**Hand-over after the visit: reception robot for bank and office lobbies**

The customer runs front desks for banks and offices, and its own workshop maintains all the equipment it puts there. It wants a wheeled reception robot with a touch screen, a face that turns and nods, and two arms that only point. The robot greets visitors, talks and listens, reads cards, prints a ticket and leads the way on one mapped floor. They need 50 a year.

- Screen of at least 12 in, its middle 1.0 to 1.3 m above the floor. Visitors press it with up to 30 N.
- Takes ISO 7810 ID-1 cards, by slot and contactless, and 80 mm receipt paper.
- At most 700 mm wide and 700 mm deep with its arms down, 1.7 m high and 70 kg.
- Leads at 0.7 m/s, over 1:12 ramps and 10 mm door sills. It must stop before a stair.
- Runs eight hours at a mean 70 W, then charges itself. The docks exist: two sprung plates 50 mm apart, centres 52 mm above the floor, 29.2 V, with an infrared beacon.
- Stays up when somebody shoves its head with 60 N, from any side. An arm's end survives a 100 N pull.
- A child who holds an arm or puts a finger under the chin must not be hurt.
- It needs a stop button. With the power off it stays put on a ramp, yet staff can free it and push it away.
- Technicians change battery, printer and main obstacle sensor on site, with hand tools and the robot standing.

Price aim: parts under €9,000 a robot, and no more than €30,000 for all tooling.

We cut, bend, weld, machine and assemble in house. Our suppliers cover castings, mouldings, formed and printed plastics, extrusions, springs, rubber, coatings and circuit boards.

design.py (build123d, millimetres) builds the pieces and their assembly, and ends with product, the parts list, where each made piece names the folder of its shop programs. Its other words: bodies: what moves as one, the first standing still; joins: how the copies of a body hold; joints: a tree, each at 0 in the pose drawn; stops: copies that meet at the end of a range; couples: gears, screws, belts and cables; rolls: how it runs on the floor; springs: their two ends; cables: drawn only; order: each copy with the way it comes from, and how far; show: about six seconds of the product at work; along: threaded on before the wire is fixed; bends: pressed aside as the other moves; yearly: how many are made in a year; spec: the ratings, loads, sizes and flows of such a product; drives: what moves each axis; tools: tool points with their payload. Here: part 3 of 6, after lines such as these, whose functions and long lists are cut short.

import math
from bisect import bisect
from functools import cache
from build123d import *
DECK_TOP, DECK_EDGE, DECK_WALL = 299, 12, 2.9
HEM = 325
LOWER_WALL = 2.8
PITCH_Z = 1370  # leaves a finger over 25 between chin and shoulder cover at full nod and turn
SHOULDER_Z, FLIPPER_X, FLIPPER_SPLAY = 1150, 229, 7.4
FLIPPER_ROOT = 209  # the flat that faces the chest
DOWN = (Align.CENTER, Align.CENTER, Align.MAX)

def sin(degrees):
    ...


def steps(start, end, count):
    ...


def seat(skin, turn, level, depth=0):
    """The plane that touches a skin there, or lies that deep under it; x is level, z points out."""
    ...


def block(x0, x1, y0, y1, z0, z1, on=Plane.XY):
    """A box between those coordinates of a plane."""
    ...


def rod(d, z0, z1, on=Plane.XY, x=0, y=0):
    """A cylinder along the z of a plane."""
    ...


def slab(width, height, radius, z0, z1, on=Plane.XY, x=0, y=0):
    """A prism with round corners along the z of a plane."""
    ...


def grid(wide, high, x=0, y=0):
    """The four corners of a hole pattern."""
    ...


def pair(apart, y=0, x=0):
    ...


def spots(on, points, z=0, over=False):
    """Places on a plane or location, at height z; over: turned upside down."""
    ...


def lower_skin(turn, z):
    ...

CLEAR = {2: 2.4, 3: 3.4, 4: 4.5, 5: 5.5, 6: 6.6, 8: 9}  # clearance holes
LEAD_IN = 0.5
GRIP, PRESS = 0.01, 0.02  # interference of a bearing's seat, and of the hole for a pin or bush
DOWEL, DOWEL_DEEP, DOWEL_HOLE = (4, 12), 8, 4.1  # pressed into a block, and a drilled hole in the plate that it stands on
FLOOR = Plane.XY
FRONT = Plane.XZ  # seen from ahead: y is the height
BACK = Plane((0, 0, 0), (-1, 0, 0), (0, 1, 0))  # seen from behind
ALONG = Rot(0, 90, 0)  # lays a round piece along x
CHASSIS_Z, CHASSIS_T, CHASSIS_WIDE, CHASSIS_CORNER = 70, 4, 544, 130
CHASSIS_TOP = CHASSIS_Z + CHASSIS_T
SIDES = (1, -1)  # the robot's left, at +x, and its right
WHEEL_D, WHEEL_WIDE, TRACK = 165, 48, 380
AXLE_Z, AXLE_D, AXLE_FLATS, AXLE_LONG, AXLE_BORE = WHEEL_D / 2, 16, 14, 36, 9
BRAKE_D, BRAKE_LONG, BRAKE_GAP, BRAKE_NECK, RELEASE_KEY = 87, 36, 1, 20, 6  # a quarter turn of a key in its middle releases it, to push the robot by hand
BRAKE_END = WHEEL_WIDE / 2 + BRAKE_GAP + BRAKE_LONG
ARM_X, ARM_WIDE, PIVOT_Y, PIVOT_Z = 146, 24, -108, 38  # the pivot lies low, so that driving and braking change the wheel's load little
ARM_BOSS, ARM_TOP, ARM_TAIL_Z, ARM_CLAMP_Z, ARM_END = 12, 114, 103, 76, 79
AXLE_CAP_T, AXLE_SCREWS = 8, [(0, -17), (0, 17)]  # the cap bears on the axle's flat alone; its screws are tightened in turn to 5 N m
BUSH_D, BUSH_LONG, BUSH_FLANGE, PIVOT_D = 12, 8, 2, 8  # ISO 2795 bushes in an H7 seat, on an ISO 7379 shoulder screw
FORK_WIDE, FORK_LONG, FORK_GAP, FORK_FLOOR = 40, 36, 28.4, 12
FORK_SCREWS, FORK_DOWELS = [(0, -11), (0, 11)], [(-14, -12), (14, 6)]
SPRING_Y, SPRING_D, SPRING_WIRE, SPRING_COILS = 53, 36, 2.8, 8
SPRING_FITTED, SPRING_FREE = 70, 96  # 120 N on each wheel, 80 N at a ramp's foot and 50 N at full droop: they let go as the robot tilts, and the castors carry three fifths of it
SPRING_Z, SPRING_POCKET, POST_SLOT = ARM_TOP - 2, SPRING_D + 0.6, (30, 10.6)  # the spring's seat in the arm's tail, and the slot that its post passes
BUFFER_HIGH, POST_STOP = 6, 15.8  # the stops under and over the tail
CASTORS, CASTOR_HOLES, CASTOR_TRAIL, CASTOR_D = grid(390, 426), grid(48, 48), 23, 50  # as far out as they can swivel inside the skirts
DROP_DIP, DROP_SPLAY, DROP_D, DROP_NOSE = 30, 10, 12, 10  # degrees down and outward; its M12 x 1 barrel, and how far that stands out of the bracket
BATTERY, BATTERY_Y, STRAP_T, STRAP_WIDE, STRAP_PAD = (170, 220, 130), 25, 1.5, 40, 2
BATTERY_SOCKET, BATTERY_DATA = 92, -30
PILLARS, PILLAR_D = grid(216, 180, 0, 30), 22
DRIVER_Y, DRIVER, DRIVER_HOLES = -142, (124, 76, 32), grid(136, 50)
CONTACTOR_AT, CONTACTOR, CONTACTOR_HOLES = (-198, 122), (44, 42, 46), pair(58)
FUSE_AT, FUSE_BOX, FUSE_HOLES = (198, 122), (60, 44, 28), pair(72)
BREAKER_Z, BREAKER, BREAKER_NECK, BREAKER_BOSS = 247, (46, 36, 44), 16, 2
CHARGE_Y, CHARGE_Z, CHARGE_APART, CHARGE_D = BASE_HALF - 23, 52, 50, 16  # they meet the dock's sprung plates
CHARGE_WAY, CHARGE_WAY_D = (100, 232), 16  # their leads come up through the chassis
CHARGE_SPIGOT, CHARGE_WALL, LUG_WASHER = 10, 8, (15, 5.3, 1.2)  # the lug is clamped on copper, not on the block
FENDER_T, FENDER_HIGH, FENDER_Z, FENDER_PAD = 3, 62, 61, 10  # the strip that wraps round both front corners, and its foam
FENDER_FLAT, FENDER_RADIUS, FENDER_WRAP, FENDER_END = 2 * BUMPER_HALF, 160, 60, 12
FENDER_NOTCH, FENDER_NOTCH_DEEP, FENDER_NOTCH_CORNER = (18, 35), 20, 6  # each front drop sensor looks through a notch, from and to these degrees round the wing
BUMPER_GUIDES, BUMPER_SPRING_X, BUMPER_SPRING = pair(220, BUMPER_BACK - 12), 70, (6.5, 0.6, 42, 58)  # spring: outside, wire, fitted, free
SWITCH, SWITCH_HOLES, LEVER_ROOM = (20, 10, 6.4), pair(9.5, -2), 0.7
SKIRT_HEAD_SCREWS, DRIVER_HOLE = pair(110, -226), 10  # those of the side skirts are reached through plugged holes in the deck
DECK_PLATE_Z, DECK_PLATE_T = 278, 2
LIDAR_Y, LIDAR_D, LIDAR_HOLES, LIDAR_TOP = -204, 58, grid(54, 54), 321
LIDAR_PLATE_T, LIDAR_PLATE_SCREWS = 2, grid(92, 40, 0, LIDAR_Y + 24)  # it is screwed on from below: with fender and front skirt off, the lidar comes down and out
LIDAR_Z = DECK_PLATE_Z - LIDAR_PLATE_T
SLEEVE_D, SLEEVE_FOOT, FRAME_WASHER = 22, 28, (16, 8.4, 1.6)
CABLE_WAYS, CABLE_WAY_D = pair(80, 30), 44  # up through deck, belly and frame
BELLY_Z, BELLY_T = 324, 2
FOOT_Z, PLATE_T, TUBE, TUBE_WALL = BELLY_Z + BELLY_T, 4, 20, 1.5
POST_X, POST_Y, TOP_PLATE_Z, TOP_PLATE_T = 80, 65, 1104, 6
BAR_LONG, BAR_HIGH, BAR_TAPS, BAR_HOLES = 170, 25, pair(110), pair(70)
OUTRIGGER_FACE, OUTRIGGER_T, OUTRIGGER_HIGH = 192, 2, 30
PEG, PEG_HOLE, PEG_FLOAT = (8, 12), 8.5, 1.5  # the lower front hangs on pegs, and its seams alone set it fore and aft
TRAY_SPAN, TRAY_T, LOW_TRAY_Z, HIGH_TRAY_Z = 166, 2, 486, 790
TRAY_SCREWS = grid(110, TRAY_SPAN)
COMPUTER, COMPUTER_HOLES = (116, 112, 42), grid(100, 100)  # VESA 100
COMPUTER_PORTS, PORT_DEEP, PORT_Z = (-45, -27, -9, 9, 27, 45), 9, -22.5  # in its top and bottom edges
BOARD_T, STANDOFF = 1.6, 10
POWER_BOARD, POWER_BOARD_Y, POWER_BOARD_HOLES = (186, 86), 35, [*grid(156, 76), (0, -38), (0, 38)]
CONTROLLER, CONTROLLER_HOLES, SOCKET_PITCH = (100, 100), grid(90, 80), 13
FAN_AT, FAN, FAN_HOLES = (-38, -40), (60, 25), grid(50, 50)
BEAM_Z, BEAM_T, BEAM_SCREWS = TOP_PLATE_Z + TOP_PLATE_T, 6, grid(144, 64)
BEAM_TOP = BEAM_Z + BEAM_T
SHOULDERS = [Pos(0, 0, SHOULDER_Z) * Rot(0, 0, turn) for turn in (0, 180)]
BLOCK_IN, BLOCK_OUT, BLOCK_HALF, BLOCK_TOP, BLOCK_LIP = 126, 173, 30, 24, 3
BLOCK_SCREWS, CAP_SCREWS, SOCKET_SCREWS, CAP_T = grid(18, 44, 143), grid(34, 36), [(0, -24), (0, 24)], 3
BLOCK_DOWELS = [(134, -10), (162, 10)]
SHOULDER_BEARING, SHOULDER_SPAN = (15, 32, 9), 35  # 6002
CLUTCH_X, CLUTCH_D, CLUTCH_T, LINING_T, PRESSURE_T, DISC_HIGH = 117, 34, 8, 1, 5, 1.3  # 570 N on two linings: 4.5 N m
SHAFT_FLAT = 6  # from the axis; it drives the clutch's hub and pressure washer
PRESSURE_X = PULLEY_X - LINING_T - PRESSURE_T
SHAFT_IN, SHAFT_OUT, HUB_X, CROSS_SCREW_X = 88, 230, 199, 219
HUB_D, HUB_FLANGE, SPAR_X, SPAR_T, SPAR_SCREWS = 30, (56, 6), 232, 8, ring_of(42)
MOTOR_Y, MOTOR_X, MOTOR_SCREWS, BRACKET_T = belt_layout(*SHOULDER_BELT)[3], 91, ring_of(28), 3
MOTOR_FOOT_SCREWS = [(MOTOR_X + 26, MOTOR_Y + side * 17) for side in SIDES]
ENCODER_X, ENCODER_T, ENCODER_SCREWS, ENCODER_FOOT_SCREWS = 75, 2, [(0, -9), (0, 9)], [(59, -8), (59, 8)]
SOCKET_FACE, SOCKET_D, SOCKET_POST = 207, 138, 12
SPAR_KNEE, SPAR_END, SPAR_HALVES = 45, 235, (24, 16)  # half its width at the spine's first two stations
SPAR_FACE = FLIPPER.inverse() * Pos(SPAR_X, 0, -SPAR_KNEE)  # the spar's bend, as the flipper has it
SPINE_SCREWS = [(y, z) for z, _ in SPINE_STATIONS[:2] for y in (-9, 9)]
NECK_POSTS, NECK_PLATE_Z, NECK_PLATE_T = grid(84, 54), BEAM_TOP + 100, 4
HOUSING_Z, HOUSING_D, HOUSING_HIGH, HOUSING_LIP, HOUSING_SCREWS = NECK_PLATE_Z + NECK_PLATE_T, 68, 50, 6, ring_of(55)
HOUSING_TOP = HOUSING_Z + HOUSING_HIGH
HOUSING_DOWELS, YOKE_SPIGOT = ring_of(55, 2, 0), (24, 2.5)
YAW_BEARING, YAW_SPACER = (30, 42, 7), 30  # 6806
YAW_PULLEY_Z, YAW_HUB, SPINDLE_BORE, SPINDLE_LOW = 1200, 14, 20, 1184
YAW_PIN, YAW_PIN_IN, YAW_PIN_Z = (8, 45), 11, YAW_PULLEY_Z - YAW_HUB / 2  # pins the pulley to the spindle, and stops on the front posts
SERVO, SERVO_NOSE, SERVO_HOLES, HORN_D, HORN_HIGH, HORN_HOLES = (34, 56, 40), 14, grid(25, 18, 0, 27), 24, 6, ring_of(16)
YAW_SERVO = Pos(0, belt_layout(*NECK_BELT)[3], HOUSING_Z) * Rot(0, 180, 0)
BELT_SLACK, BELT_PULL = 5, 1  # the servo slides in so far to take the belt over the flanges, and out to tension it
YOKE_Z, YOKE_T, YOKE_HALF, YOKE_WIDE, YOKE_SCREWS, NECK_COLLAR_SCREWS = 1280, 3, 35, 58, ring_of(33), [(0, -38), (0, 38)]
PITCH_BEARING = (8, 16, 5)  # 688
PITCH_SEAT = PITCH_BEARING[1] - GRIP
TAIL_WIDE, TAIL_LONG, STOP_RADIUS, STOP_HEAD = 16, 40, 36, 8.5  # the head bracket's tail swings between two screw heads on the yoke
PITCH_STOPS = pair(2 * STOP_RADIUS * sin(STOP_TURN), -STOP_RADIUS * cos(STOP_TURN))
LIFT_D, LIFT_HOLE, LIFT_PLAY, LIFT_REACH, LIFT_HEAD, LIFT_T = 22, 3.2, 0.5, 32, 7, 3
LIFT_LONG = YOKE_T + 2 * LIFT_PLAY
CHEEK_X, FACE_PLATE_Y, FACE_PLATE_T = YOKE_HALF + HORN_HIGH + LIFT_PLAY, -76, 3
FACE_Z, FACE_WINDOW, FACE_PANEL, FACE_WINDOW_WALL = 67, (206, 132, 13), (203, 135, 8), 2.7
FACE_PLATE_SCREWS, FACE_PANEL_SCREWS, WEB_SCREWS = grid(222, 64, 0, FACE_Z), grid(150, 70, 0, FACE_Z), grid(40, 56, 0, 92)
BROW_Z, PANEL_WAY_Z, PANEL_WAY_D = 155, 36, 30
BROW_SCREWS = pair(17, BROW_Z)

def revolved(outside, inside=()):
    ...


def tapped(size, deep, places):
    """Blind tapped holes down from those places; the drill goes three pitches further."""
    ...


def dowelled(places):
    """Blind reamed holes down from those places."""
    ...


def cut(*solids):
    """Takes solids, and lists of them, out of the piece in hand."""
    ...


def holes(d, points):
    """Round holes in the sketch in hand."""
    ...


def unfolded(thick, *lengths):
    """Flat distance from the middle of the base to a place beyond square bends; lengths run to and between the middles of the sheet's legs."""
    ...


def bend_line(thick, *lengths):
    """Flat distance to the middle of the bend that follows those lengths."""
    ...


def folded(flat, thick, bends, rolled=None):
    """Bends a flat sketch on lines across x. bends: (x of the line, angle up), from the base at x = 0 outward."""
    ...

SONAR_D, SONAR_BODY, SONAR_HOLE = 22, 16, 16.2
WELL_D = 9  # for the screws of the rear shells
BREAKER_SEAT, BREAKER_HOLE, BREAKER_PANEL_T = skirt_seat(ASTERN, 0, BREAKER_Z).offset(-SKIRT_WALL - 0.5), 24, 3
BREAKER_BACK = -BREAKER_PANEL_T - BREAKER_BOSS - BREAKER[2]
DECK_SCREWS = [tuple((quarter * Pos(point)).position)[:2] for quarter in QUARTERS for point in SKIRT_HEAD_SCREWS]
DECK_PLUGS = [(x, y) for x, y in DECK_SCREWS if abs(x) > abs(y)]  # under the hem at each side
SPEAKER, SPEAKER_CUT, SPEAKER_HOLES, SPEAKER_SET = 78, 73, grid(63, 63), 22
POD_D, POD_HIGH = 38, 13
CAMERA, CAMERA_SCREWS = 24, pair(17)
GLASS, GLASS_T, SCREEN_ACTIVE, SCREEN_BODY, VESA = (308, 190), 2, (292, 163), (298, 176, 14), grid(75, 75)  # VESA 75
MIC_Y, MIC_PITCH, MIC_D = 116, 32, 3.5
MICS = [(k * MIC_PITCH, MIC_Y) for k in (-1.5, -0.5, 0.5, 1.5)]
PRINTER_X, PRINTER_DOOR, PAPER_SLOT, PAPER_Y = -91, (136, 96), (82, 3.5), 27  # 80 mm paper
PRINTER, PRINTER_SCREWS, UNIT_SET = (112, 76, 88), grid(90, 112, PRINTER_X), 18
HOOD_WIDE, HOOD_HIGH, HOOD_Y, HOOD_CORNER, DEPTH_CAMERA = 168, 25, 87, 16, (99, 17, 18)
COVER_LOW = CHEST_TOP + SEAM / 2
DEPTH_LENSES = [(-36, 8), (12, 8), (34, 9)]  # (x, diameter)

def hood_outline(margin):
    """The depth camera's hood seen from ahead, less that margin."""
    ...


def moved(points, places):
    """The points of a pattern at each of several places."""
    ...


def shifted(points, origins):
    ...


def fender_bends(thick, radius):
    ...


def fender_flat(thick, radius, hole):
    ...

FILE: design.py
def fender_rolled(thick, radius, hole):
    """The strip or its foam, with both wings rolled; the sides of each notch point to the middle of the roll."""
    start, end = FENDER_NOTCH
    roll = Pos(FENDER_FLAT / 2, 0, -radius)
    with BuildPart(mode=Mode.PRIVATE) as strip:
        add(folded(fender_flat(thick, radius, hole), thick, fender_bends(thick, radius), radius))
        with BuildSketch(Plane(roll * Rot(0, start - 90, 0))):
            with Locations((radius + thick / 2, FENDER_HIGH / 2)):
                Rectangle(2 * thick, 2 * FENDER_NOTCH_DEEP)
        notch = revolve(axis=Axis.Y.located(roll), revolution_arc=end - start, mode=Mode.PRIVATE)
        cut(notch, notch.mirror(Plane.YZ))
        corners = strip.edges().filter_by(GeomType.LINE).filter_by(Plane.XZ)
        fillet([edge for edge in corners if 1 < abs(edge.center().X) - FENDER_FLAT / 2 < (radius + thick) * sin(end)], FENDER_NOTCH_CORNER)
    return strip.part


def make_fender():
    with BuildPart() as strip:
        add(fender_rolled(FENDER_T, FENDER_RADIUS, CLEAR[4]))
    return strip.part


PAD_RADIUS = FENDER_RADIUS + FENDER_T


def make_fender_pad():
    with BuildPart() as cushion:
        add(fender_rolled(FENDER_PAD, PAD_RADIUS, WELL_D))
    return cushion.part


def make_deck_plate():
    with BuildPart() as deck:
        with BuildSketch():
            RectangleRounded(486, 486, 205)
            with Locations(*pair(330, 0)):
                RectangleRounded(70, 200, 30, mode=Mode.SUBTRACT)
            holes(LIDAR_D + 2, [(0, LIDAR_Y)])
            holes(7, shifted(LIDAR_HOLES, [(0, LIDAR_Y)]))  # for the heads of its screws
            holes(CLINCH_HOLE, LIDAR_PLATE_SCREWS)
            holes(CLEAR[4], DECK_SCREWS)
            holes(CLEAR[8], PILLARS)
            holes(CABLE_WAY_D, CABLE_WAYS)
        extrude(amount=DECK_PLATE_T)
    return deck.part


def make_lidar_plate():
    (left, front), (right, back) = LIDAR_PLATE_SCREWS[0], LIDAR_PLATE_SCREWS[3]
    with BuildPart() as carrier:
        with BuildSketch():
            with Locations((0, LIDAR_Y)):
                RectangleRounded(LIDAR_D + 12, LIDAR_D + 12, 6)
            with Locations((0, (front + back) / 2)):
                RectangleRounded(right - left + 14, back - front + 14, 6)
            holes(LIDAR_D + 0.6, [(0, LIDAR_Y)])
            holes(CLEAR[3], shifted(LIDAR_HOLES, [(0, LIDAR_Y)]))
            holes(CLEAR[4], LIDAR_PLATE_SCREWS)
        extrude(amount=LIDAR_PLATE_T)
    return carrier.part


def make_belly_plate():
    corners = [seat(lower_skin, turn, HEM, LOWER_WALL + 1).origin for turn in steps(0, 360, 48)]
    with BuildPart() as belly:
        with BuildSketch():
            with BuildLine():
                for k in range(0, 48, 2):
                    ThreePointArc(*[(p.X, p.Y) for p in corners[k:k + 3]])
            make_face()
            holes(CLEAR[8], PILLARS)
            holes(CABLE_WAY_D, CABLE_WAYS)
            holes(DRIVER_HOLE, DECK_PLUGS)
        extrude(amount=BELLY_T)
    return belly.part


def make_foot_plate():
    with BuildPart() as foot:
        with BuildSketch():
            with Locations((0, 25)):
                RectangleRounded(246, 220, 12)
            RectangleRounded(126, 110, 10, mode=Mode.SUBTRACT)
            holes(CLEAR[8], PILLARS)
            holes(6.6, grid(2 * POST_X, 2 * POST_Y))  # vents for the posts
        extrude(amount=PLATE_T)
    return foot.part


def make_top_plate():
    with BuildPart() as top:
        with BuildSketch():
            RectangleRounded(2 * POST_X + 34, 2 * POST_Y + 34, 8)
            holes(6, BEAM_SCREWS)
            holes(CABLE_WAY_D, [(0, 0)])
            holes(12, NECK_POSTS)
            holes(CLEAR[6], moved(ENCODER_FOOT_SCREWS, SHOULDERS))  # for the screws' tips
        extrude(amount=TOP_PLATE_T)
    return top.part


POST_LONG, RAIL_LONG = TOP_PLATE_Z - FOOT_Z - PLATE_T, 2 * POST_Y - TUBE


def square_tube(length):
    with BuildPart(mode=Mode.PRIVATE) as tube:
        with BuildSketch():
            RectangleRounded(TUBE, TUBE, 2 * TUBE_WALL)
            RectangleRounded(TUBE - 2 * TUBE_WALL, TUBE - 2 * TUBE_WALL, TUBE_WALL, mode=Mode.SUBTRACT)
        extrude(amount=length)
    return tube.part


def make_post():
    with BuildPart() as post:
        add(square_tube(POST_LONG))
    return post.part


def make_side_rail():
    with BuildPart() as rail:
        add(square_tube(RAIL_LONG))
        cut(rod(4.5, -TUBE, 0, FRONT, 0, RAIL_LONG / 2))  # vent
    return rail.part


def make_cross_bar():
    with BuildPart() as bar:
        with BuildSketch():
            RectangleRounded(BAR_LONG, BAR_HIGH, 2)
            holes(4, BAR_TAPS)
            holes(CLEAR[4], BAR_HOLES)
        extrude(amount=PLATE_T)
    return bar.part


STANDOFF_HOLE, CLINCH_HOLE = 4.2, 5.4  # for M3 standoffs and M4 nuts
OUTRIGGER_HALF = POST_X + TUBE / 2 + OUTRIGGER_T / 2
OUTRIGGER_BENDS = [(side * bend_line(OUTRIGGER_T, OUTRIGGER_HALF), -90) for side in SIDES]


def outrigger_flat():
    with BuildSketch(mode=Mode.PRIVATE) as flat:
        RectangleRounded(2 * unfolded(OUTRIGGER_T, OUTRIGGER_HALF, OUTRIGGER_FACE - OUTRIGGER_T / 2 - POST_Y + 5), OUTRIGGER_HIGH, 2)
        holes(CLINCH_HOLE, BAR_TAPS)
        holes(PEG_HOLE, BAR_HOLES)
    return flat.sketch


def make_outrigger():
    with BuildPart() as bracket:
        add(folded(outrigger_flat(), OUTRIGGER_T, OUTRIGGER_BENDS))
    return bracket.part


def make_power_tray():
    with BuildPart() as tray:
        with BuildSketch():
            RectangleRounded(BAR_LONG, TRAY_SPAN + 20, 6)
            holes(CLEAR[4], TRAY_SCREWS)
            holes(STANDOFF_HOLE, shifted(POWER_BOARD_HOLES, [(0, POWER_BOARD_Y)]))
            holes(CLINCH_HOLE, shifted(FAN_HOLES, [FAN_AT]))
            holes(FAN[0] - 4, [FAN_AT])
        extrude(amount=TRAY_T)
    return tray.part


def make_computer_tray():
    with BuildPart() as tray:
        with BuildSketch():
            RectangleRounded(BAR_LONG - 40, TRAY_SPAN + 20, 6)
            holes(CLEAR[4], TRAY_SCREWS + COMPUTER_HOLES)
            holes(STANDOFF_HOLE, CONTROLLER_HOLES)
        extrude(amount=TRAY_T)
    return tray.part


def make_shoulder_beam():
    halves = [Rot(0, 0, turn) for turn in (0, 180)]
    with BuildPart() as beam:
        with BuildSketch() as outline:
            RectangleRounded(2 * BLOCK_OUT - 6, 2 * BLOCK_HALF + 8, 6)
            RectangleRounded(256, 190, 12)
            holes(CLEAR[5], moved(BLOCK_SCREWS, halves) + NECK_POSTS)
            holes(4, moved(MOTOR_FOOT_SCREWS + ENCODER_FOOT_SCREWS, halves))
            holes(DOWEL_HOLE, moved(BLOCK_DOWELS, halves))
            holes(CLEAR[6], BEAM_SCREWS)
            holes(CABLE_WAY_D, [(0, 0)])
        extrude(amount=BEAM_T)
    return beam.part


def make_bearing_cap():
    with BuildPart() as cap:
        with BuildSketch():
            RectangleRounded(2 * BLOCK_TOP, 2 * BLOCK_HALF, 4)
            holes(28.5, [(0, 0)])
            holes(CLEAR[4], CAP_SCREWS + SOCKET_SCREWS)
        extrude(amount=CAP_T)
    return cap.part


def angle_bends(thick):
    """The bend of an angle bracket whose upright lies at z = 0, with its foot toward +z."""
    return [(bend_line(thick, SHOULDER_Z - BEAM_TOP - thick / 2), 90)]


def on_foot(thick, reach):
    """The flat x of a place on the foot, that far from the upright's back."""
    return unfolded(thick, SHOULDER_Z - BEAM_TOP - thick / 2, reach - thick / 2)


def motor_bracket_flat():
    end = on_foot(BRACKET_T, 35)
    with BuildSketch(mode=Mode.PRIVATE) as flat:
        with Locations(((end - 20) / 2, 0)):
            RectangleRounded(end + 20, 52, 5)
        holes(22.4, [(0, 0)])
        holes(CLEAR[3], MOTOR_SCREWS)
        with Locations(*[(on_foot(BRACKET_T, x - MOTOR_X), y - MOTOR_Y) for x, y in MOTOR_FOOT_SCREWS]):  # slots to tension the belt
            SlotCenterToCenter(4, CLEAR[4], rotation=90, mode=Mode.SUBTRACT)
    return flat.sketch


def make_motor_bracket():
    with BuildPart() as bracket:
        add(folded(motor_bracket_flat(), BRACKET_T, angle_bends(BRACKET_T)))
    return bracket.part


def encoder_bracket_flat():
    end = on_foot(ENCODER_T, 23)
    with BuildSketch(mode=Mode.PRIVATE) as flat:
        with Locations(((end - 12) / 2, 0)):
            RectangleRounded(end + 12, 30, 4)
        holes(CLEAR[3], ENCODER_SCREWS)
        holes(CLEAR[4], [(on_foot(ENCODER_T, ENCODER_X - x), y) for x, y in ENCODER_FOOT_SCREWS])
    return flat.sketch


def make_encoder_bracket():
    with BuildPart() as bracket:
        add(folded(encoder_bracket_flat(), ENCODER_T, angle_bends(ENCODER_T)))
    return bracket.part


SPAR_BENDS = [(SPAR_KNEE, FLIPPER_SPLAY)]


def spar_flat():
    """x runs down the flipper from the shoulder's axis."""
    with BuildSketch(mode=Mode.PRIVATE) as flat:
        half = HUB_FLANGE[0] / 2
        with BuildLine():
            top = ThreePointArc((0, half), (-half, 0), (0, -half))
            edge = [(SPAR_KNEE + 30, half), (SPAR_KNEE + 65, SPAR_HALVES[0]), (SPAR_END - 30, SPAR_HALVES[1]), (SPAR_END, SPAR_HALVES[1])]
            Polyline(top @ 1, *[(x, -y) for x, y in edge], *edge[::-1], top @ 0)
        make_face()
        holes(CLEAR[4], SPAR_SCREWS + [(SPAR_KNEE + SPAR_FACE.position.Z - z, y) for y, z in SPINE_SCREWS])
    return flat.sketch


def make_spar():
    with BuildPart() as spar:
        add(folded(spar_flat(), SPAR_T, SPAR_BENDS))
    return spar.part


def washer(outside, bore, thick):
    with BuildPart(mode=Mode.PRIVATE) as ring:
        with BuildSketch():
            Circle(outside / 2)
            Circle(bore / 2, mode=Mode.SUBTRACT)
        extrude(amount=thick)
    return ring.part


def make_felt_ring():
    with BuildPart() as ring:
        add(washer(104, 80, FLIPPER_ROOT - SOCKET_FACE))
    return ring.part


def make_pressure_washer():
    with BuildPart() as ring:
        with BuildSketch(mode=Mode.PRIVATE) as bore:
            Circle(SHOULDER_BEARING[0] / 2 + 0.15)
            with Locations((-SHAFT_FLAT - 0.15, 0)):
                Rectangle(5, 20, align=(Align.MAX, Align.CENTER), mode=Mode.SUBTRACT)
        with BuildSketch():
            Circle(CLUTCH_D / 2)
            add(bore.sketch, mode=Mode.SUBTRACT)
        extrude(amount=PRESSURE_T)
    return ring.part


def make_neck_plate():
    with BuildPart() as deck:
        with BuildSketch():
            RectangleRounded(104, 80, 10)
            with Locations((0, 62)):
                RectangleRounded(46, 86, 6)
            holes(38.5, [(0, 0)])
            holes(CLEAR[5], NECK_POSTS)
            holes(CLEAR[4], HOUSING_SCREWS)
            holes(DOWEL_HOLE, HOUSING_DOWELS)
            for d, points in ((HORN_D + 1, [(0, 0)]), (CLEAR[3], SERVO_HOLES)):  # slots to fit and tension the belt
                with Locations(*moved(points, [Pos(0, (BELT_PULL - BELT_SLACK) / 2) * YAW_SERVO])):
                    SlotCenterToCenter(BELT_SLACK + BELT_PULL, d, rotation=90, mode=Mode.SUBTRACT)
        extrude(amount=NECK_PLATE_T)
    return deck.part


YOKE_BENDS = [(side * bend_line(YOKE_T, YOKE_HALF + YOKE_T / 2), 90) for side in (-1, 1)]


def yoke_flat():
    axis = unfolded(YOKE_T, YOKE_HALF + YOKE_T / 2, PITCH_Z - YOKE_Z - YOKE_T / 2)
    with BuildSketch(mode=Mode.PRIVATE) as flat:
        with Locations((16, 0)):
            RectangleRounded(2 * axis + 56, YOKE_WIDE, 8)
        RectangleRounded(20, 90, 6)
        holes(YOKE_SPIGOT[0], [(0, 0)])
        holes(CLEAR[3], YOKE_SCREWS + [(axis + y, x) for x, y in SERVO_HOLES])
        holes(3, NECK_COLLAR_SCREWS)
        holes(HORN_D + 1, [(axis, 0)])
        holes(PITCH_SEAT, [(-axis, 0)])
        holes(CLEAR[5], [(-axis - z, y) for y, z in PITCH_STOPS])
    return flat.sketch


def make_yoke():
    with BuildPart() as yoke:
        add(folded(yoke_flat(), YOKE_T, YOKE_BENDS))
    return yoke.part


HEAD_BRACKET_BENDS = [(side * bend_line(YOKE_T, CHEEK_X + YOKE_T / 2), -90) for side in SIDES]
HEAD_BRACKET = FRONT.location * Pos(0, 0, -FACE_PLATE_Y - YOKE_T)


def head_bracket_flat():
    """y is the height over the pitch axis."""
    axis, knee = (unfolded(YOKE_T, CHEEK_X + YOKE_T / 2, reach) for reach in (-FACE_PLATE_Y - YOKE_T / 2, 18))
    with BuildSketch(mode=Mode.PRIVATE) as flat:
        side = [(knee, 4), (axis - 30, -14), (axis + 15, -16), (axis + 15, 20), (knee, 132)]
        Polygon(*side, *[(-x, y) for x, y in side[::-1]], align=None)
        fillet([corner for corner in flat.vertices() if abs(corner.X) > axis], 10)
        with Locations((-axis, -TAIL_LONG / 2)):
            RectangleRounded(TAIL_WIDE, TAIL_LONG, 3)
        holes(CLEAR[3], WEB_SCREWS)
        holes(PANEL_WAY_D, [(0, PANEL_WAY_Z)])  # for the panel's cable
        holes(LIFT_D, [(axis, 0)])
        holes(4, [(axis - LIFT_REACH, 0)])
        holes(3, shifted(HORN_HOLES, [(-axis, 0)]))
        holes(10.2, [(-axis, 0)])
    return flat.sketch


def make_head_bracket():
    with BuildPart() as bracket:
        add(folded(head_bracket_flat(), YOKE_T, HEAD_BRACKET_BENDS))
    return bracket.part


def make_lift_lever():
    """x runs to the back; the head's screw lies on the arm's upper edge."""
    with BuildPart() as lever:
        with BuildSketch():
            Circle(LIFT_D / 2 + 3)
            with Locations((0, -LIFT_HEAD / 2)):
                RectangleRounded(LIFT_REACH + 6, 10, 2, align=(Align.MAX, Align.MAX))
            holes(CLEAR[3], HORN_HOLES)
        extrude(amount=LIFT_T)
    return lever.part

def make_face_plate():
    with BuildPart() as face:
        with BuildSketch():
            with Locations((0, FACE_Z)):
                RectangleRounded(236, 92, 14)
                with Locations(*pair(136)):
                    RectangleRounded(44, 44, 10, mode=Mode.SUBTRACT)
            with Locations((0, (BROW_Z + 27) / 2)):
                RectangleRounded(32, BROW_Z - 3, 5)
            with Locations((0, FACE_Z + 5)):
                RectangleRounded(60, 116, 8)
            holes(CLEAR[3], FACE_PLATE_SCREWS + FACE_PANEL_SCREWS)
            holes(3, WEB_SCREWS)
            holes(2.4, BROW_SCREWS)
            holes(PANEL_WAY_D, [(0, PANEL_WAY_Z)])
            holes(7, [(0, BROW_Z)])
        extrude(amount=FACE_PLATE_T)
    return face.part


def make_depth_window():
    with BuildPart() as window:
        with BuildSketch():
            add(hood_outline(1.8))
            for x, d in DEPTH_LENSES:
                holes(d, [(x, COVER_LOW + HOOD_HIGH / 2)])
        extrude(amount=2)
    return window.part


# ---------------------------------------------------------------- milled pieces
AXLE_NOTCH, NOTCH_CORNER = AXLE_D + 0.2, 3.2


def wheel_arm_outline():
    """Seen from the side: (y, z) of the product."""
    with BuildSketch(mode=Mode.PRIVATE) as outline:
        notch = AXLE_Z + AXLE_FLATS / 2
        with BuildLine():
            boss = ThreePointArc((PIVOT_Y, PIVOT_Z + ARM_BOSS), (PIVOT_Y - ARM_BOSS, PIVOT_Z), (PIVOT_Y, PIVOT_Z - ARM_BOSS))
            Polyline(boss @ 1, (-82, PIVOT_Z - ARM_BOSS), (-33, ARM_CLAMP_Z), (-AXLE_NOTCH / 2, ARM_CLAMP_Z), (-AXLE_NOTCH / 2, notch), (AXLE_NOTCH / 2, notch), (AXLE_NOTCH / 2, ARM_CLAMP_Z),
                     (29, ARM_CLAMP_Z), (29, ARM_TAIL_Z), (ARM_END, ARM_TAIL_Z), (ARM_END, ARM_TOP), (-26, ARM_TOP), (-88, PIVOT_Z + ARM_BOSS), boss @ 0)
        make_face()
        fillet([corner for corner in outline.vertices() if abs(corner.Y - notch) < 0.01], NOTCH_CORNER)
        fillet([corner for corner in outline.vertices() if abs(corner.X) > 20 and corner.X > PIVOT_Y + 1], 5)
    return outline.sketch


def post_slot():
    return slab(*POST_SLOT, POST_SLOT[1] / 2, ARM_TAIL_Z - 1, ARM_TOP, Plane(Pos(0, SPRING_Y, 0) * Rot(0, 0, 90)))


def make_wheel_arm():
    with BuildPart() as arm:
        with BuildSketch(Plane.YZ):
            add(wheel_arm_outline())
            holes(BUSH_D, [(PIVOT_Y, PIVOT_Z)])
        extrude(amount=ARM_WIDE / 2, both=True)
        cut(post_slot(), rod(SPRING_POCKET, SPRING_Z, ARM_TOP, FLOOR, 0, SPRING_Y), tapped(6, 16, spots(FLOOR, AXLE_SCREWS, ARM_CLAMP_Z, over=True)))
    return arm.part


FORK_EYE = CHASSIS_Z - PIVOT_Z
FORK_HIGH = FORK_EYE + ARM_BOSS


def make_pivot_fork():
    with BuildPart() as fork:
        with BuildSketch():
            RectangleRounded(FORK_WIDE, FORK_LONG, 2)
            holes(6, FORK_SCREWS)
        extrude(amount=FORK_HIGH)
        cut(block(-FORK_GAP / 2, FORK_GAP / 2, -FORK_LONG, FORK_LONG, FORK_FLOOR, FORK_HIGH), rod(PIVOT_D, -FORK_WIDE, FORK_WIDE, Plane.YZ, 0, FORK_EYE),
            dowelled(spots(FLOOR, FORK_DOWELS, over=True)))
    return fork.part


BLOCK_LONG, BLOCK_LOW, BLOCK_THROAT = BLOCK_OUT - BLOCK_IN, SHOULDER_Z - BEAM_TOP, 28.5


def shoulder_block_outline():
    """z is the shoulder's axis, x points down."""
    with BuildSketch(mode=Mode.PRIVATE) as outline:
        with Locations(((BLOCK_LOW - BLOCK_TOP) / 2, 0)):
            RectangleRounded(BLOCK_LOW + BLOCK_TOP, 2 * BLOCK_HALF, 2)
    return outline.sketch


def make_shoulder_block():
    with BuildPart() as housing:
        extrude(shoulder_block_outline(), amount=BLOCK_LONG)
        cut(revolved([(BLOCK_THROAT, BLOCK_LIP + 2)]).moved(Pos(0, 0, -1)), rod(SHOULDER_BEARING[1] - GRIP, BLOCK_LIP, BLOCK_LONG))
        chamfer(housing.faces().sort_by(Axis.Z)[-1].inner_wires().edges(), LEAD_IN)
        cut(tapped(4, 10, spots(FLOOR, CAP_SCREWS + SOCKET_SCREWS, BLOCK_LONG)), tapped(5, 12, [Pos(BLOCK_LOW, y, x - BLOCK_IN) * ALONG for x, y in BLOCK_SCREWS]),
            dowelled([Pos(BLOCK_LOW, y, x - BLOCK_IN) * ALONG for x, y in BLOCK_DOWELS]))
    return housing.part


# ---------------------------------------------------------------- turned pieces: steps of (diameter, length) outside and inside
SLIP = 0.03  # off a shaft
PILLAR = ([(PILLAR_D, DECK_PLATE_Z - CHASSIS_TOP)],)
DECK_SLEEVE = ([(SLEEVE_FOOT, DECK_TOP - DECK_WALL - DECK_PLATE_Z - DECK_PLATE_T), (SLEEVE_D, BELLY_Z - DECK_TOP + DECK_WALL)], [(8.5, BELLY_Z - DECK_PLATE_Z - DECK_PLATE_T)])
SPRING_POST = ([(10, SPRING_Z + POST_STOP - CHASSIS_TOP), (14, SPRING_FITTED - POST_STOP - 3), (SPRING_D - 2 * SPRING_WIRE - 1.4, 3), (SPRING_D + 2, 4)],)
CHARGE_CONTACT = ([(CHARGE_SPIGOT, CHARGE_WALL), (CHARGE_D, 26)],)
SHAFT_THREAD, RELIEF = 12, 3
SHOULDER_SHAFT = ([(SHAFT_THREAD, PRESSURE_X - SHAFT_IN), (9.4, RELIEF), (SHOULDER_BEARING[0] - SLIP, BLOCK_IN + BLOCK_LIP - PRESSURE_X - RELIEF), (SHOULDER_BEARING[0] + GRIP, BLOCK_LONG - BLOCK_LIP),
                   (20, HUB_X - BLOCK_OUT), (SHOULDER_BEARING[0] - SLIP, SHAFT_OUT - HUB_X)],)
CLUTCH_HUB = ([(CLUTCH_D, CLUTCH_T), (20, BLOCK_IN + BLOCK_LIP - CLUTCH_X - CLUTCH_T)], [(SHOULDER_BEARING[0], BLOCK_IN + BLOCK_LIP - CLUTCH_X)])
SHOULDER_GAP = SHOULDER_SPAN - SHOULDER_BEARING[2]
SHOULDER_INNER_SPACER = ([(20, SHOULDER_GAP)], [(SHOULDER_BEARING[0] + 0.1, SHOULDER_GAP)])
SHOULDER_OUTER_SPACER = ([(SHOULDER_BEARING[1] - 0.1, SHOULDER_GAP)], [(27.5, SHOULDER_GAP)])
FLIPPER_HUB = ([(HUB_D, SPAR_X - HUB_X - HUB_FLANGE[1]), HUB_FLANGE], [(SHOULDER_BEARING[0], SPAR_X - HUB_X)])
NECK_HOUSING = ([(HOUSING_D, HOUSING_HIGH)], [(YAW_BEARING[1] - GRIP, HOUSING_HIGH - HOUSING_LIP), (38.5, HOUSING_LIP)])
NECK_INNER_SPACER = ([(34, YAW_SPACER)], [(YAW_BEARING[0] + 0.1, YAW_SPACER)])
NECK_OUTER_SPACER = ([(YAW_BEARING[1] - 0.1, YAW_SPACER)], [(38, YAW_SPACER)])
SPINDLE = ([(YAW_BEARING[0] - SLIP, HOUSING_Z - SPINDLE_LOW), (YAW_BEARING[0] + GRIP, HOUSING_HIGH - HOUSING_LIP), (34, HOUSING_LIP + 1), (44, YOKE_Z - HOUSING_TOP - 1),
            (YOKE_SPIGOT[0] - SLIP, YOKE_SPIGOT[1])], [(SPINDLE_BORE, YOKE_Z + YOKE_SPIGOT[1] - SPINDLE_LOW)])
PITCH_PIN = ([(HORN_D, 3), (10, YOKE_T + CHEEK_X - YOKE_HALF - YOKE_T), (PITCH_BEARING[0] + GRIP / 2, 6)],)  # k5
LIFT_JOURNAL = ([(LIFT_D - 2 * SLIP, LIFT_LONG)],)
HUB_SPOT = 13  # the cross screw's head seats this far from the axis


def make_pillar():
    with BuildPart() as pillar:
        add(revolved(*PILLAR))
        cut(tapped(8, 20, [Rot(180, 0, 0), Pos(0, 0, PILLAR[0][0][1])]))
    return pillar.part


def make_deck_sleeve():
    with BuildPart() as sleeve:
        add(revolved(*DECK_SLEEVE))
    return sleeve.part


def make_spring_post():
    with BuildPart() as post:
        add(revolved(*SPRING_POST))
        cut(tapped(6, 15, [Rot(180, 0, 0)]))
    return post.part


def make_charge_contact():
    with BuildPart() as contact:
        add(revolved(*CHARGE_CONTACT))
        cut(tapped(5, 11, [Rot(180, 0, 0)]))
    return contact.part


def make_shoulder_shaft():
    with BuildPart() as shaft:
        add(revolved(*SHOULDER_SHAFT))
        cut(rod(5, -10, 10, FRONT, 0, CROSS_SCREW_X - SHAFT_IN), block(-10, -SHAFT_FLAT, -10, 10, PRESSURE_X - SHAFT_IN, BLOCK_IN - SHAFT_IN))
    return shaft.part


def make_clutch_hub():
    with BuildPart() as hub:
        add(revolved(*CLUTCH_HUB))
        cut(rod(4, -CLUTCH_D, 0, Plane.YZ, 0, CLUTCH_T / 2))
    return hub.part


def make_shoulder_inner_spacer():
    with BuildPart() as spacer:
        add(revolved(*SHOULDER_INNER_SPACER))
    return spacer.part


def make_shoulder_outer_spacer():
    with BuildPart() as spacer:
        add(revolved(*SHOULDER_OUTER_SPACER))
    return spacer.part


def make_flipper_hub():
    with BuildPart() as hub:
        add(revolved(*FLIPPER_HUB))
        cut(rod(CLEAR[5], 0, HUB_D, BACK, 0, CROSS_SCREW_X - HUB_X), rod(10, HUB_SPOT, HUB_D, BACK, 0, CROSS_SCREW_X - HUB_X),
            [rod(4, SPAR_X - HUB_X - HUB_FLANGE[1], SPAR_X - HUB_X, FLOOR, *point) for point in SPAR_SCREWS])
    return hub.part


def make_neck_housing():
    with BuildPart() as housing:
        add(revolved(*NECK_HOUSING))
        cut(tapped(4, 10, spots(FLOOR, HOUSING_SCREWS, HOUSING_HIGH) + spots(FLOOR, HOUSING_SCREWS, over=True)), dowelled(spots(FLOOR, HOUSING_DOWELS, over=True)))
    return housing.part


def make_neck_inner_spacer():
    with BuildPart() as spacer:
        add(revolved(*NECK_INNER_SPACER))
    return spacer.part


def make_neck_outer_spacer():
    with BuildPart() as spacer:
        add(revolved(*NECK_OUTER_SPACER))
    return spacer.part


def make_spindle():
    with BuildPart() as spindle:
        add(revolved(*SPINDLE))
        cut(tapped(3, 6, spots(FLOOR, YOKE_SCREWS, YOKE_Z - SPINDLE_LOW)), rod(YAW_PIN[0] - PRESS, 0, YAW_BEARING[0], FRONT, 0, YAW_PIN_Z - SPINDLE_LOW))
    return spindle.part


def make_pitch_pin():
    with BuildPart() as pin:
        add(revolved(*PITCH_PIN))
        cut([rod(CLEAR[3], 0, 3, FLOOR, *point) for point in HORN_HOLES])
    return pin.part


def make_lift_journal():
    with BuildPart() as journal:
        add(revolved(*LIFT_JOURNAL))
        cut([rod(LIFT_HOLE, 0, LIFT_LONG, FLOOR, *point) for point in HORN_HOLES])
    return journal.part


def make_wheel_spring():
    with BuildPart() as spring:
        add(washer(SPRING_D, SPRING_D - 2 * SPRING_WIRE, SPRING_FITTED))
    return spring.part


def make_bumper_spring():
    outside, wire, fitted, _ = BUMPER_SPRING
    with BuildPart() as spring:
        add(washer(outside, outside - 2 * wire, fitted))
    return spring.part


# ---------------------------------------------------------------- circuit boards, bare
def bare_board(size, screws):
    with BuildPart(mode=Mode.PRIVATE) as board:
        with BuildSketch():
            RectangleRounded(*size, 3)
            holes(3.2, screws)
        extrude(amount=BOARD_T)
    return board.part


def make_power_board():
    with BuildPart() as board:
        add(bare_board(POWER_BOARD, POWER_BOARD_HOLES))
    return board.part


def make_controller_board():
    with BuildPart() as board:
        add(bare_board(CONTROLLER, CONTROLLER_HOLES))
    return board.part


# ---------------------------------------------------------------- bought parts and units, to their outer sizes, but for sensors and screens
CAP_HEADS = {2: (3.8, 1.5), 3: (5.5, 2.5), 4: (7, 3), 5: (8.5, 4), 6: (10, 5), 8: (13, 6)}  # head across, key
BUTTON_HEADS = {3: (5.7, 1.65, 2), 4: (7.6, 2.2, 2.5), 5: (9.5, 2.75, 3), 6: (10.5, 3.3, 4)}  # head across, high, key


def screw(outline, top, key):
    with BuildPart(mode=Mode.PRIVATE) as fastener:
        with BuildSketch(Plane.XZ):
            Polygon(*outline, (0, top), align=None)
        revolve(axis=Axis.Z)
        with BuildSketch(Plane.XY.offset(top)):
            RegularPolygon(key / 2, 6, major_radius=False)
        extrude(amount=-0.55 * top, mode=Mode.SUBTRACT)
    return fastener.part


def shank(d, length):
    return [(0, -length), (0.39 * d, -length), (d / 2, 0.11 * d - length), (d / 2, 0)]


def make_cap_screw(d, length):
    head, key = CAP_HEADS[d]
    return screw([*shank(d, length), (head / 2, 0), (head / 2, 0.9 * d), (0.45 * head, d)], d, key)


def make_button_screw(d, length):
    head, high, key = BUTTON_HEADS[d]
    return screw([*shank(d, length), (head / 2, 0), (head / 2, 0.15 * high), (0.45 * head, 0.4 * high), (key * 0.62, high)], high, key)


def make_tapping_screw(d, length):
    return screw([(0, -length), (0.1 * d, -length), (d / 2, 0.8 * d - length), (d / 2, 0), (0.95 * d, 0), (0.95 * d, 0.48 * d), (0.62 * d, 0.83 * d)], 0.83 * d, 0.6 * d)


def make_guide_screw():
    return screw([*shank(5, 9.5), (3, 0), (3, 12), (5, 12), (5, 16.5)], 16.5, 3) + rod(5.9, 6, 14)


def make_pivot_screw():
    with BuildPart() as pin:
        add([rod(6, -11, 0), rod(PIVOT_D, 0, FORK_WIDE), screw([(0, 0), (6.5, 0), (6.5, 5.5)], 5.5, 4).moved(Pos(0, 0, FORK_WIDE))])
    return pin.part


def make_thumb_screw():
    with BuildPart() as fastener:
        add(revolved([(5, 8), (10, 7.5), (20, 4)]).moved(Pos(0, 0, -8)))
    return fastener.part


def make_dowel(d, length):
    return revolved([(d, length)])


def make_inner_ring(bore, outside, wide):
    with BuildPart() as ring:
        add(washer(bore + (outside - bore) * 0.32, bore, wide))
        chamfer(ring.edges().filter_by(GeomType.CIRCLE).group_by(SortBy.RADIUS)[0], 0.3)
    return ring.part


def make_outer_ring(bore, outside, wide):
    with BuildPart() as ring:
        add(washer(outside, bore + (outside - bore) * 0.36, wide))
        chamfer(ring.edges().filter_by(GeomType.CIRCLE).group_by(SortBy.RADIUS)[-1], 0.3)
    return ring.part


def hexagon(across, high, bore):
    with BuildPart(mode=Mode.PRIVATE) as nut:
        with BuildSketch():
            RegularPolygon(across / 2, 6, major_radius=False)
            holes(bore, [(0, 0)])
        extrude(amount=high)
    return nut.part


def make_neck_post():
    with BuildPart() as post:
        add(hexagon(8, NECK_PLATE_Z - BEAM_TOP, 5))
        add(rod(5, 14, NECK_PLATE_Z - BEAM_TOP - 14))
    return post.part


def make_disc_spring():
    with BuildPart() as spring:
        with BuildSketch(Plane.XZ):
            Polygon((6.1, 0), (12.5, DISC_HIGH - 0.9), (12.5, DISC_HIGH), (6.1, 0.9), align=None)
        revolve(axis=Axis.Z)
    return spring.part


def make_lock_nut(d, across, hexagon_high, high):
    with BuildPart() as nut:
        add([hexagon(across, hexagon_high, d), washer(0.9 * across, d, high)])
    return nut.part


def make_clinch_nut():
    with BuildPart() as nut:
        add([washer(7.9, 4, 2), washer(CLINCH_HOLE, 4, 0.9).moved(Pos(0, 0, -0.9))])
    return nut.part


def make_deck_plug():
    with BuildPart() as plug:
        add([rod(DRIVER_HOLE + 3, 0, 1), rod(DRIVER_HOLE + 0.3, -5, 0)])
    return plug.part


def make_cable_bush():
    with BuildPart() as bush:
        add([rod(CHARGE_WAY_D + 4, 0, 1.5), rod(CHARGE_WAY_D + 0.3, -CHASSIS_T - 2, 0)])
        cut(rod(CHARGE_WAY_D - 4, -CHASSIS_T - 2, 1.5))
    return bush.part


def make_pivot_bush():
    with BuildPart() as bush:
        add(washer(16, PIVOT_D + 0.04, BUSH_FLANGE))
        add(washer(BUSH_D + 0.03, PIVOT_D + 0.04, BUSH_LONG).moved(Pos(0, 0, -BUSH_LONG)))
    return bush.part


def make_hub_stator():
    """z runs outward from the wheel's middle. The brake's magnet sits on the axle's outer end; its disc and release cam lie inside"""
    inner = -WHEEL_WIDE / 2
    with BuildPart() as stator:
        add([rod(104, inner, 14), rod(22, inner - 6, inner), rod(AXLE_D, inner - AXLE_LONG, inner)])
        add([rod(BRAKE_NECK, 0, BRAKE_END), revolved([(BRAKE_D, BRAKE_LONG)]).moved(Pos(0, 0, BRAKE_END - BRAKE_LONG))])
        cut([block(side * AXLE_FLATS / 2, side * AXLE_D, -10, 10, inner - AXLE_LONG, inner - 6) for side in SIDES], rod(AXLE_BORE, inner - AXLE_LONG, inner))
        with BuildSketch(Plane.XY.offset(BRAKE_END)):
            RegularPolygon(RELEASE_KEY / 2, 6, major_radius=False)
        extrude(amount=-RELEASE_KEY, mode=Mode.SUBTRACT)
    return stator.part


def make_hub_wheel():
    with BuildPart() as wheel:
        Cylinder(WHEEL_D / 2, WHEEL_WIDE)
        fillet(wheel.edges().filter_by(GeomType.CIRCLE), 12)
        cut(rod(104.1, -WHEEL_WIDE, 14.05), rod(BRAKE_NECK + 0.1, 0, WHEEL_WIDE), washer(122, 50, 4).moved(Pos(0, 0, WHEEL_WIDE / 2 - 4)))
    return wheel.part


def make_castor_plate():
    with BuildPart() as top:
        add([slab(60, 60, 5, -2, 0), rod(36, -5.6, -2), rod(8, -12.2, -2), rod(11, -14, -12.05)])
        cut([rod(6.2, -2, 0, FLOOR, *point) for point in CASTOR_HOLES])
    return top.part


CASTOR_AXLE = Plane((-CASTOR_TRAIL, 0, CASTOR_D / 2 - CHASSIS_Z), (1, 0, 0), (0, 1, 0))


def make_castor_fork():
    with BuildPart() as fork:
        with BuildSketch(Plane.XZ):
            Polygon((-20, -10), (-31, -45), (-27, -52), (-18, -52), (20, -18), (20, -10), align=None)
        extrude(amount=14.5, both=True)
        cut(block(-40, 40, -12.5, 12.5, -60, -12))
        add([rod(39, -10, -5.65), rod(6, -19, 19, CASTOR_AXLE), rod(10, 14.5, 18.5, CASTOR_AXLE), rod(10, -18.5, -14.5, CASTOR_AXLE)])
        cut(rod(8.1, -13, 0))
    return fork.part


def make_castor_wheel():
    with BuildPart() as wheel:
        add(rod(CASTOR_D, -10, 10, CASTOR_AXLE))
        fillet(wheel.edges().filter_by(GeomType.CIRCLE), 3)
        add(rod(15, -12.4, 12.4, CASTOR_AXLE))
        cut(rod(6.1, -13, 13, CASTOR_AXLE))
    return wheel.part


EAR = 2  # the flange of a cased unit
PLUG, PLUG_DEEP = (8, 4.5), 5  # a keyed JST PH socket in a sensor's back


def cased(size, screws, hole=4.5):
    """A case on a flange that reaches past its screws."""
    reach = [2 * max(abs(point[k]) for point in screws) + 11 for k in (0, 1)]
    with BuildPart(mode=Mode.PRIVATE) as case:
        add([slab(size[0], size[1], 3, 0, size[2]), slab(*reach, 3, 0, EAR)])
        cut([rod(hole, 0, EAR, FLOOR, *point) for point in screws])
    return case.part


def make_battery():
    with BuildPart() as pack:
        add(slab(*BATTERY[:2], 6, 0, BATTERY[2]))
        fillet(pack.edges().filter_by(Plane.XY), 3)
        add(slab(24, 12, 3, BATTERY[2], BATTERY[2] + 10, FLOOR, 0, BATTERY_SOCKET))
        cut(slab(20, 8, 2, BATTERY[2] + 2, BATTERY[2] + 10, FLOOR, 0, BATTERY_SOCKET), slab(*PLUG, 0.5, BATTERY[2] - PLUG_DEEP, BATTERY[2], FLOOR, BATTERY_DATA, BATTERY_SOCKET))  # XT90 and data sockets
    return pack.part


def make_wheel_driver():
    with BuildPart() as driver:
        add(cased(DRIVER, DRIVER_HOLES))
        cut([block(x - 2, x + 2, -40, 14, DRIVER[2] - 8, DRIVER[2]) for x in range(-48, 49, 8)], [slab(30, 9, 1, DRIVER[2] - 7, DRIVER[2], FLOOR, x, 27) for x in (-40, 0, 40)])
    return driver.part


def make_contactor():
    with BuildPart() as relay:
        add(cased(CONTACTOR, CONTACTOR_HOLES))
        add([rod(6, CONTACTOR[2], CONTACTOR[2] + 9, FLOOR, *point) for point in pair(24)])
    return relay.part


def make_fuse_block():
    with BuildPart() as box:
        add(cased(FUSE_BOX, FUSE_HOLES))
        add([slab(6, 16, 1, FUSE_BOX[2], FUSE_BOX[2] + 7, FLOOR, x) for x in (-14, 0, 14)])
    return box.part


def make_breaker():
    """Its neck passes through its panel, whose outside lies on z = 0."""
    boss = -BREAKER_PANEL_T
    with BuildPart() as breaker:
        add([slab(*BREAKER[:2], 3, BREAKER_BACK, BREAKER_BACK + BREAKER[2]), rod(BREAKER_NECK + 6, boss - BREAKER_BOSS, boss), rod(BREAKER_NECK, boss, 6)])
        add(revolved([(8, 4), (13, 6)]).moved(Pos(0, 0, 6)))
    return breaker.part


DROP_BARREL, DROP_TAIL = DROP_NOSE - 36, DROP_NOSE - 42


def make_drop_sensor():
    with BuildPart() as sensor:
        add([rod(DROP_D, DROP_BARREL, DROP_NOSE), rod(10, DROP_TAIL, DROP_BARREL)])
        cut(rod(9, DROP_NOSE - 1, DROP_NOSE))
    return sensor.part


def make_bumper_switch():
    with BuildPart() as switch:
        add(slab(*SWITCH[:2], 1, 0, SWITCH[2]))
        cut([rod(2.4, 0, 7, FLOOR, *point) for point in SWITCH_HOLES])
    return switch.part


def make_switch_lever():
    """As the bumper holds it down; it is hinged and sprung inside its case, and stands 6 off it when free"""
    with BuildPart() as lever:
        with BuildSketch(Plane.XY.offset(1)):
            Polygon((-9, 5), (-1, 5), (11, 5.9), (11, 6.2), (-1, 5.3), (-9, 5.3), align=None)
        extrude(amount=4)
    return lever.part


def make_lidar():
    with BuildPart() as lidar:
        add([slab(66, 66, 6, -42, 0), revolved([(LIDAR_D, LIDAR_TOP - LIDAR_Z)])])
        cut([rod(3, -8, 0, FLOOR, *point) for point in LIDAR_HOLES], slab(14, 7, 1, -33, -27, BACK.offset(60), 0, -25))
    return lidar.part


def make_sonar():
    with BuildPart() as sonar:
        add([revolved([(SONAR_D, 2)]), rod(SONAR_BODY, -14, 0)])
        cut(rod(14, 1.4, 2), slab(*PLUG, 0.5, -14, PLUG_DEEP - 14))
    return sonar.part


def make_side_sonar():
    with BuildPart() as pod:
        with BuildSketch(Plane.XZ):
            Ellipse(POD_D / 2, POD_HIGH)
            Rectangle(POD_D, POD_D, align=(Align.MIN, Align.MIN), mode=Mode.INTERSECT)
        revolve(axis=Axis.Z)
        add(rod(SONAR_BODY, -12, 0))
        cut(rod(14, POD_HIGH - 1.8, POD_HIGH), slab(*PLUG, 0.5, -12, PLUG_DEEP - 12))
    return pod.part


def make_waist_camera():
    with BuildPart() as camera:
        add([slab(CAMERA, CAMERA, 2, 0, 3), rod(10, 3, 13.5)])
        cut([rod(2.4, 0, 3, FLOOR, *point) for point in CAMERA_SCREWS], rod(6, 13, 14))
    return camera.part


def make_face_camera():
    with BuildPart() as camera:
        add([slab(CAMERA, CAMERA, 2, 0, 8), rod(10, 8, 22)])
        cut([rod(2, 0, 6.5, FLOOR, *point) for point in CAMERA_SCREWS], rod(6, 21.5, 22))
    return camera.part


def make_depth_camera():
    with BuildPart() as camera:
        add(slab(*DEPTH_CAMERA[:2], 4, -DEPTH_CAMERA[2], 0))
        cut([rod(d - 2, -1, 0, FLOOR, x) for x, d in DEPTH_LENSES])
    return camera.part


PANE_ROOM = 1.2  # round the panel in its frame


def make_chest_display():
    with BuildPart() as display:
        add([slab(*GLASS, 3, -GLASS_T, 0), slab(*SCREEN_BODY[:2], 2, -GLASS_T - SCREEN_BODY[2], -GLASS_T)])
        cut(block(*[way * (size / 2 + PANE_ROOM) for size in SCREEN_ACTIVE for way in SIDES], -1, 0), [rod(4, -GLASS_T - SCREEN_BODY[2], -GLASS_T - SCREEN_BODY[2] + 6, FLOOR, *point) for point in VESA])
    return display.part


def make_chest_panel():
    with BuildPart() as panel:
        Box(*SCREEN_ACTIVE, 1, align=DOWN)
    return panel.part


def make_face_display():
    points = shifted(FACE_PANEL_SCREWS, [(0, -FACE_Z)])
    with BuildPart() as display:
        add([slab(*FACE_PANEL[:2], 1.5, 1.5, FACE_PANEL[2]), *[rod(7, 0, 1.5, FLOOR, *point) for point in points]])
        cut([rod(3, 0, 4.5, FLOOR, *point) for point in points], slab(192, 120, 1, FACE_PANEL[2] - 0.5, FACE_PANEL[2]))
    return display.part


def make_microphones():
    with BuildPart() as array:
        add(slab(3 * MIC_PITCH + 16, 10, 1, -2.5, 0))
        cut([rod(1.5, -1, 0, FLOOR, x) for x, _ in MICS])
    return array.part


def flanged(size, front, screws):
    """A kiosk unit whose flange lies on the fascia's bosses."""
    reach = [2 * max(abs(point[k]) for point in screws) + 10 for k in (0, 1)]
    with BuildPart(mode=Mode.PRIVATE) as unit:
        add([slab(size[0], size[1], 3, front - size[2], front), slab(*reach, 3, -EAR, 0)])
        cut([rod(CLEAR[3], -EAR, 0, FLOOR, *point) for point in screws])
    return unit.part


def make_printer():
    with BuildPart() as printer:
        add(flanged(PRINTER, 9, shifted(PRINTER_SCREWS, [(-PRINTER_X, 0)])))
        cut(slab(*PAPER_SLOT, 1, -10, 9, FLOOR, 0, PAPER_Y), slab(84, 48, 3, -40, 9, FLOOR, 0, -8))  # paper way, and the roll's bay
    return printer.part


def make_id_reader():
    with BuildPart() as reader:
        add(flanged((76, 70, 14), 10, pair(96)))
    return reader.part


def make_card_reader():
    with BuildPart() as reader:
        add(flanged((72, 22, 76), 9, pair(96)))
        cut(slab(56, 2, 0.9, -55, 9))
    return reader.part


def make_speaker():
    with BuildPart() as speaker:
        add(slab(SPEAKER, SPEAKER, 8, -1.5, 0))
        with BuildSketch(Plane.XZ):
            Polygon((0, -34), (25, -34), (25, -20), (20, -20), (SPEAKER_CUT / 2, -1.5), (0, -1.5), align=None)
        revolve(axis=Axis.Z)
        add(Solid.make_cone(10, 33, 12, Plane.XY.offset(-12)), mode=Mode.SUBTRACT)
        cut([rod(4, -2, 0, FLOOR, *point) for point in SPEAKER_HOLES])
    return speaker.part


def make_stop_button():
    with BuildPart() as button:
        add([revolved([(29.5, 11), (20, 9), (40, 19)]), rod(22, -16, 0), rod(20, -47, -16)])
        fillet(button.edges().filter_by(GeomType.CIRCLE).group_by(Axis.Z)[-2], 0.4)
    return button.part


def make_power_button():
    with BuildPart() as button:
        add([revolved([(22, 2)]), rod(19, -14, 0), rod(16, -34, -14)])
        cut(washer(16, 14, 1).moved(Pos(0, 0, 1.4)))
    return button.part


def make_computer():
    wide, high, deep = COMPUTER
    with BuildPart() as computer:
        add(slab(wide, high, 8, -deep, 0))
        cut([rod(4, -6, 0, FLOOR, *point) for point in COMPUTER_HOLES], [block(x - 2, x + 2, -44, 44, -deep, -deep + 8) for x in range(-44, 45, 8)],
            [block(x - 7, x + 7, side * high / 2, side * (high / 2 - PORT_DEEP), PORT_Z - 3.5, PORT_Z + 3.5) for x in COMPUTER_PORTS for side in SIDES])  # fins and sockets
    return computer.part


def make_fan():
    wide, high = FAN
    with BuildPart() as fan:
        add(slab(wide, wide, 4, 0, high))
        cut(washer(wide - 3, 28, high), [rod(CLEAR[4], 0, high, FLOOR, *point) for point in FAN_HOLES])
        with PolarLocations(0, 7):
            add(block(13, wide / 2 - 1, -6, 6, -0.5, 0.5, Plane(Pos(0, 0, high / 2) * Rot(50, 0, 0))))
    return fan.part


def make_gearmotor():
    with BuildPart() as motor:
        add([rod(36, -39.5, 0), rod(35.8, -96.5, -39.5), rod(22, 0, 2.5), rod(13, -100, -96.5)])
        cut(rod(8.05, -8, 3), [rod(3, -7, 0, FLOOR, *point) for point in MOTOR_SCREWS])
    return motor.part


def make_gearmotor_shaft():
    with BuildPart() as shaft:
        add(rod(8, -8, 20))
        cut(block(3, 5, -5, 5, 5, 20))
    return shaft.part


def make_encoder():
    with BuildPart() as sensor:
        add(slab(22, 26, 3, 0, 9))
        cut([rod(3, 0, 6, FLOOR, *point) for point in ENCODER_SCREWS])
    return sensor.part
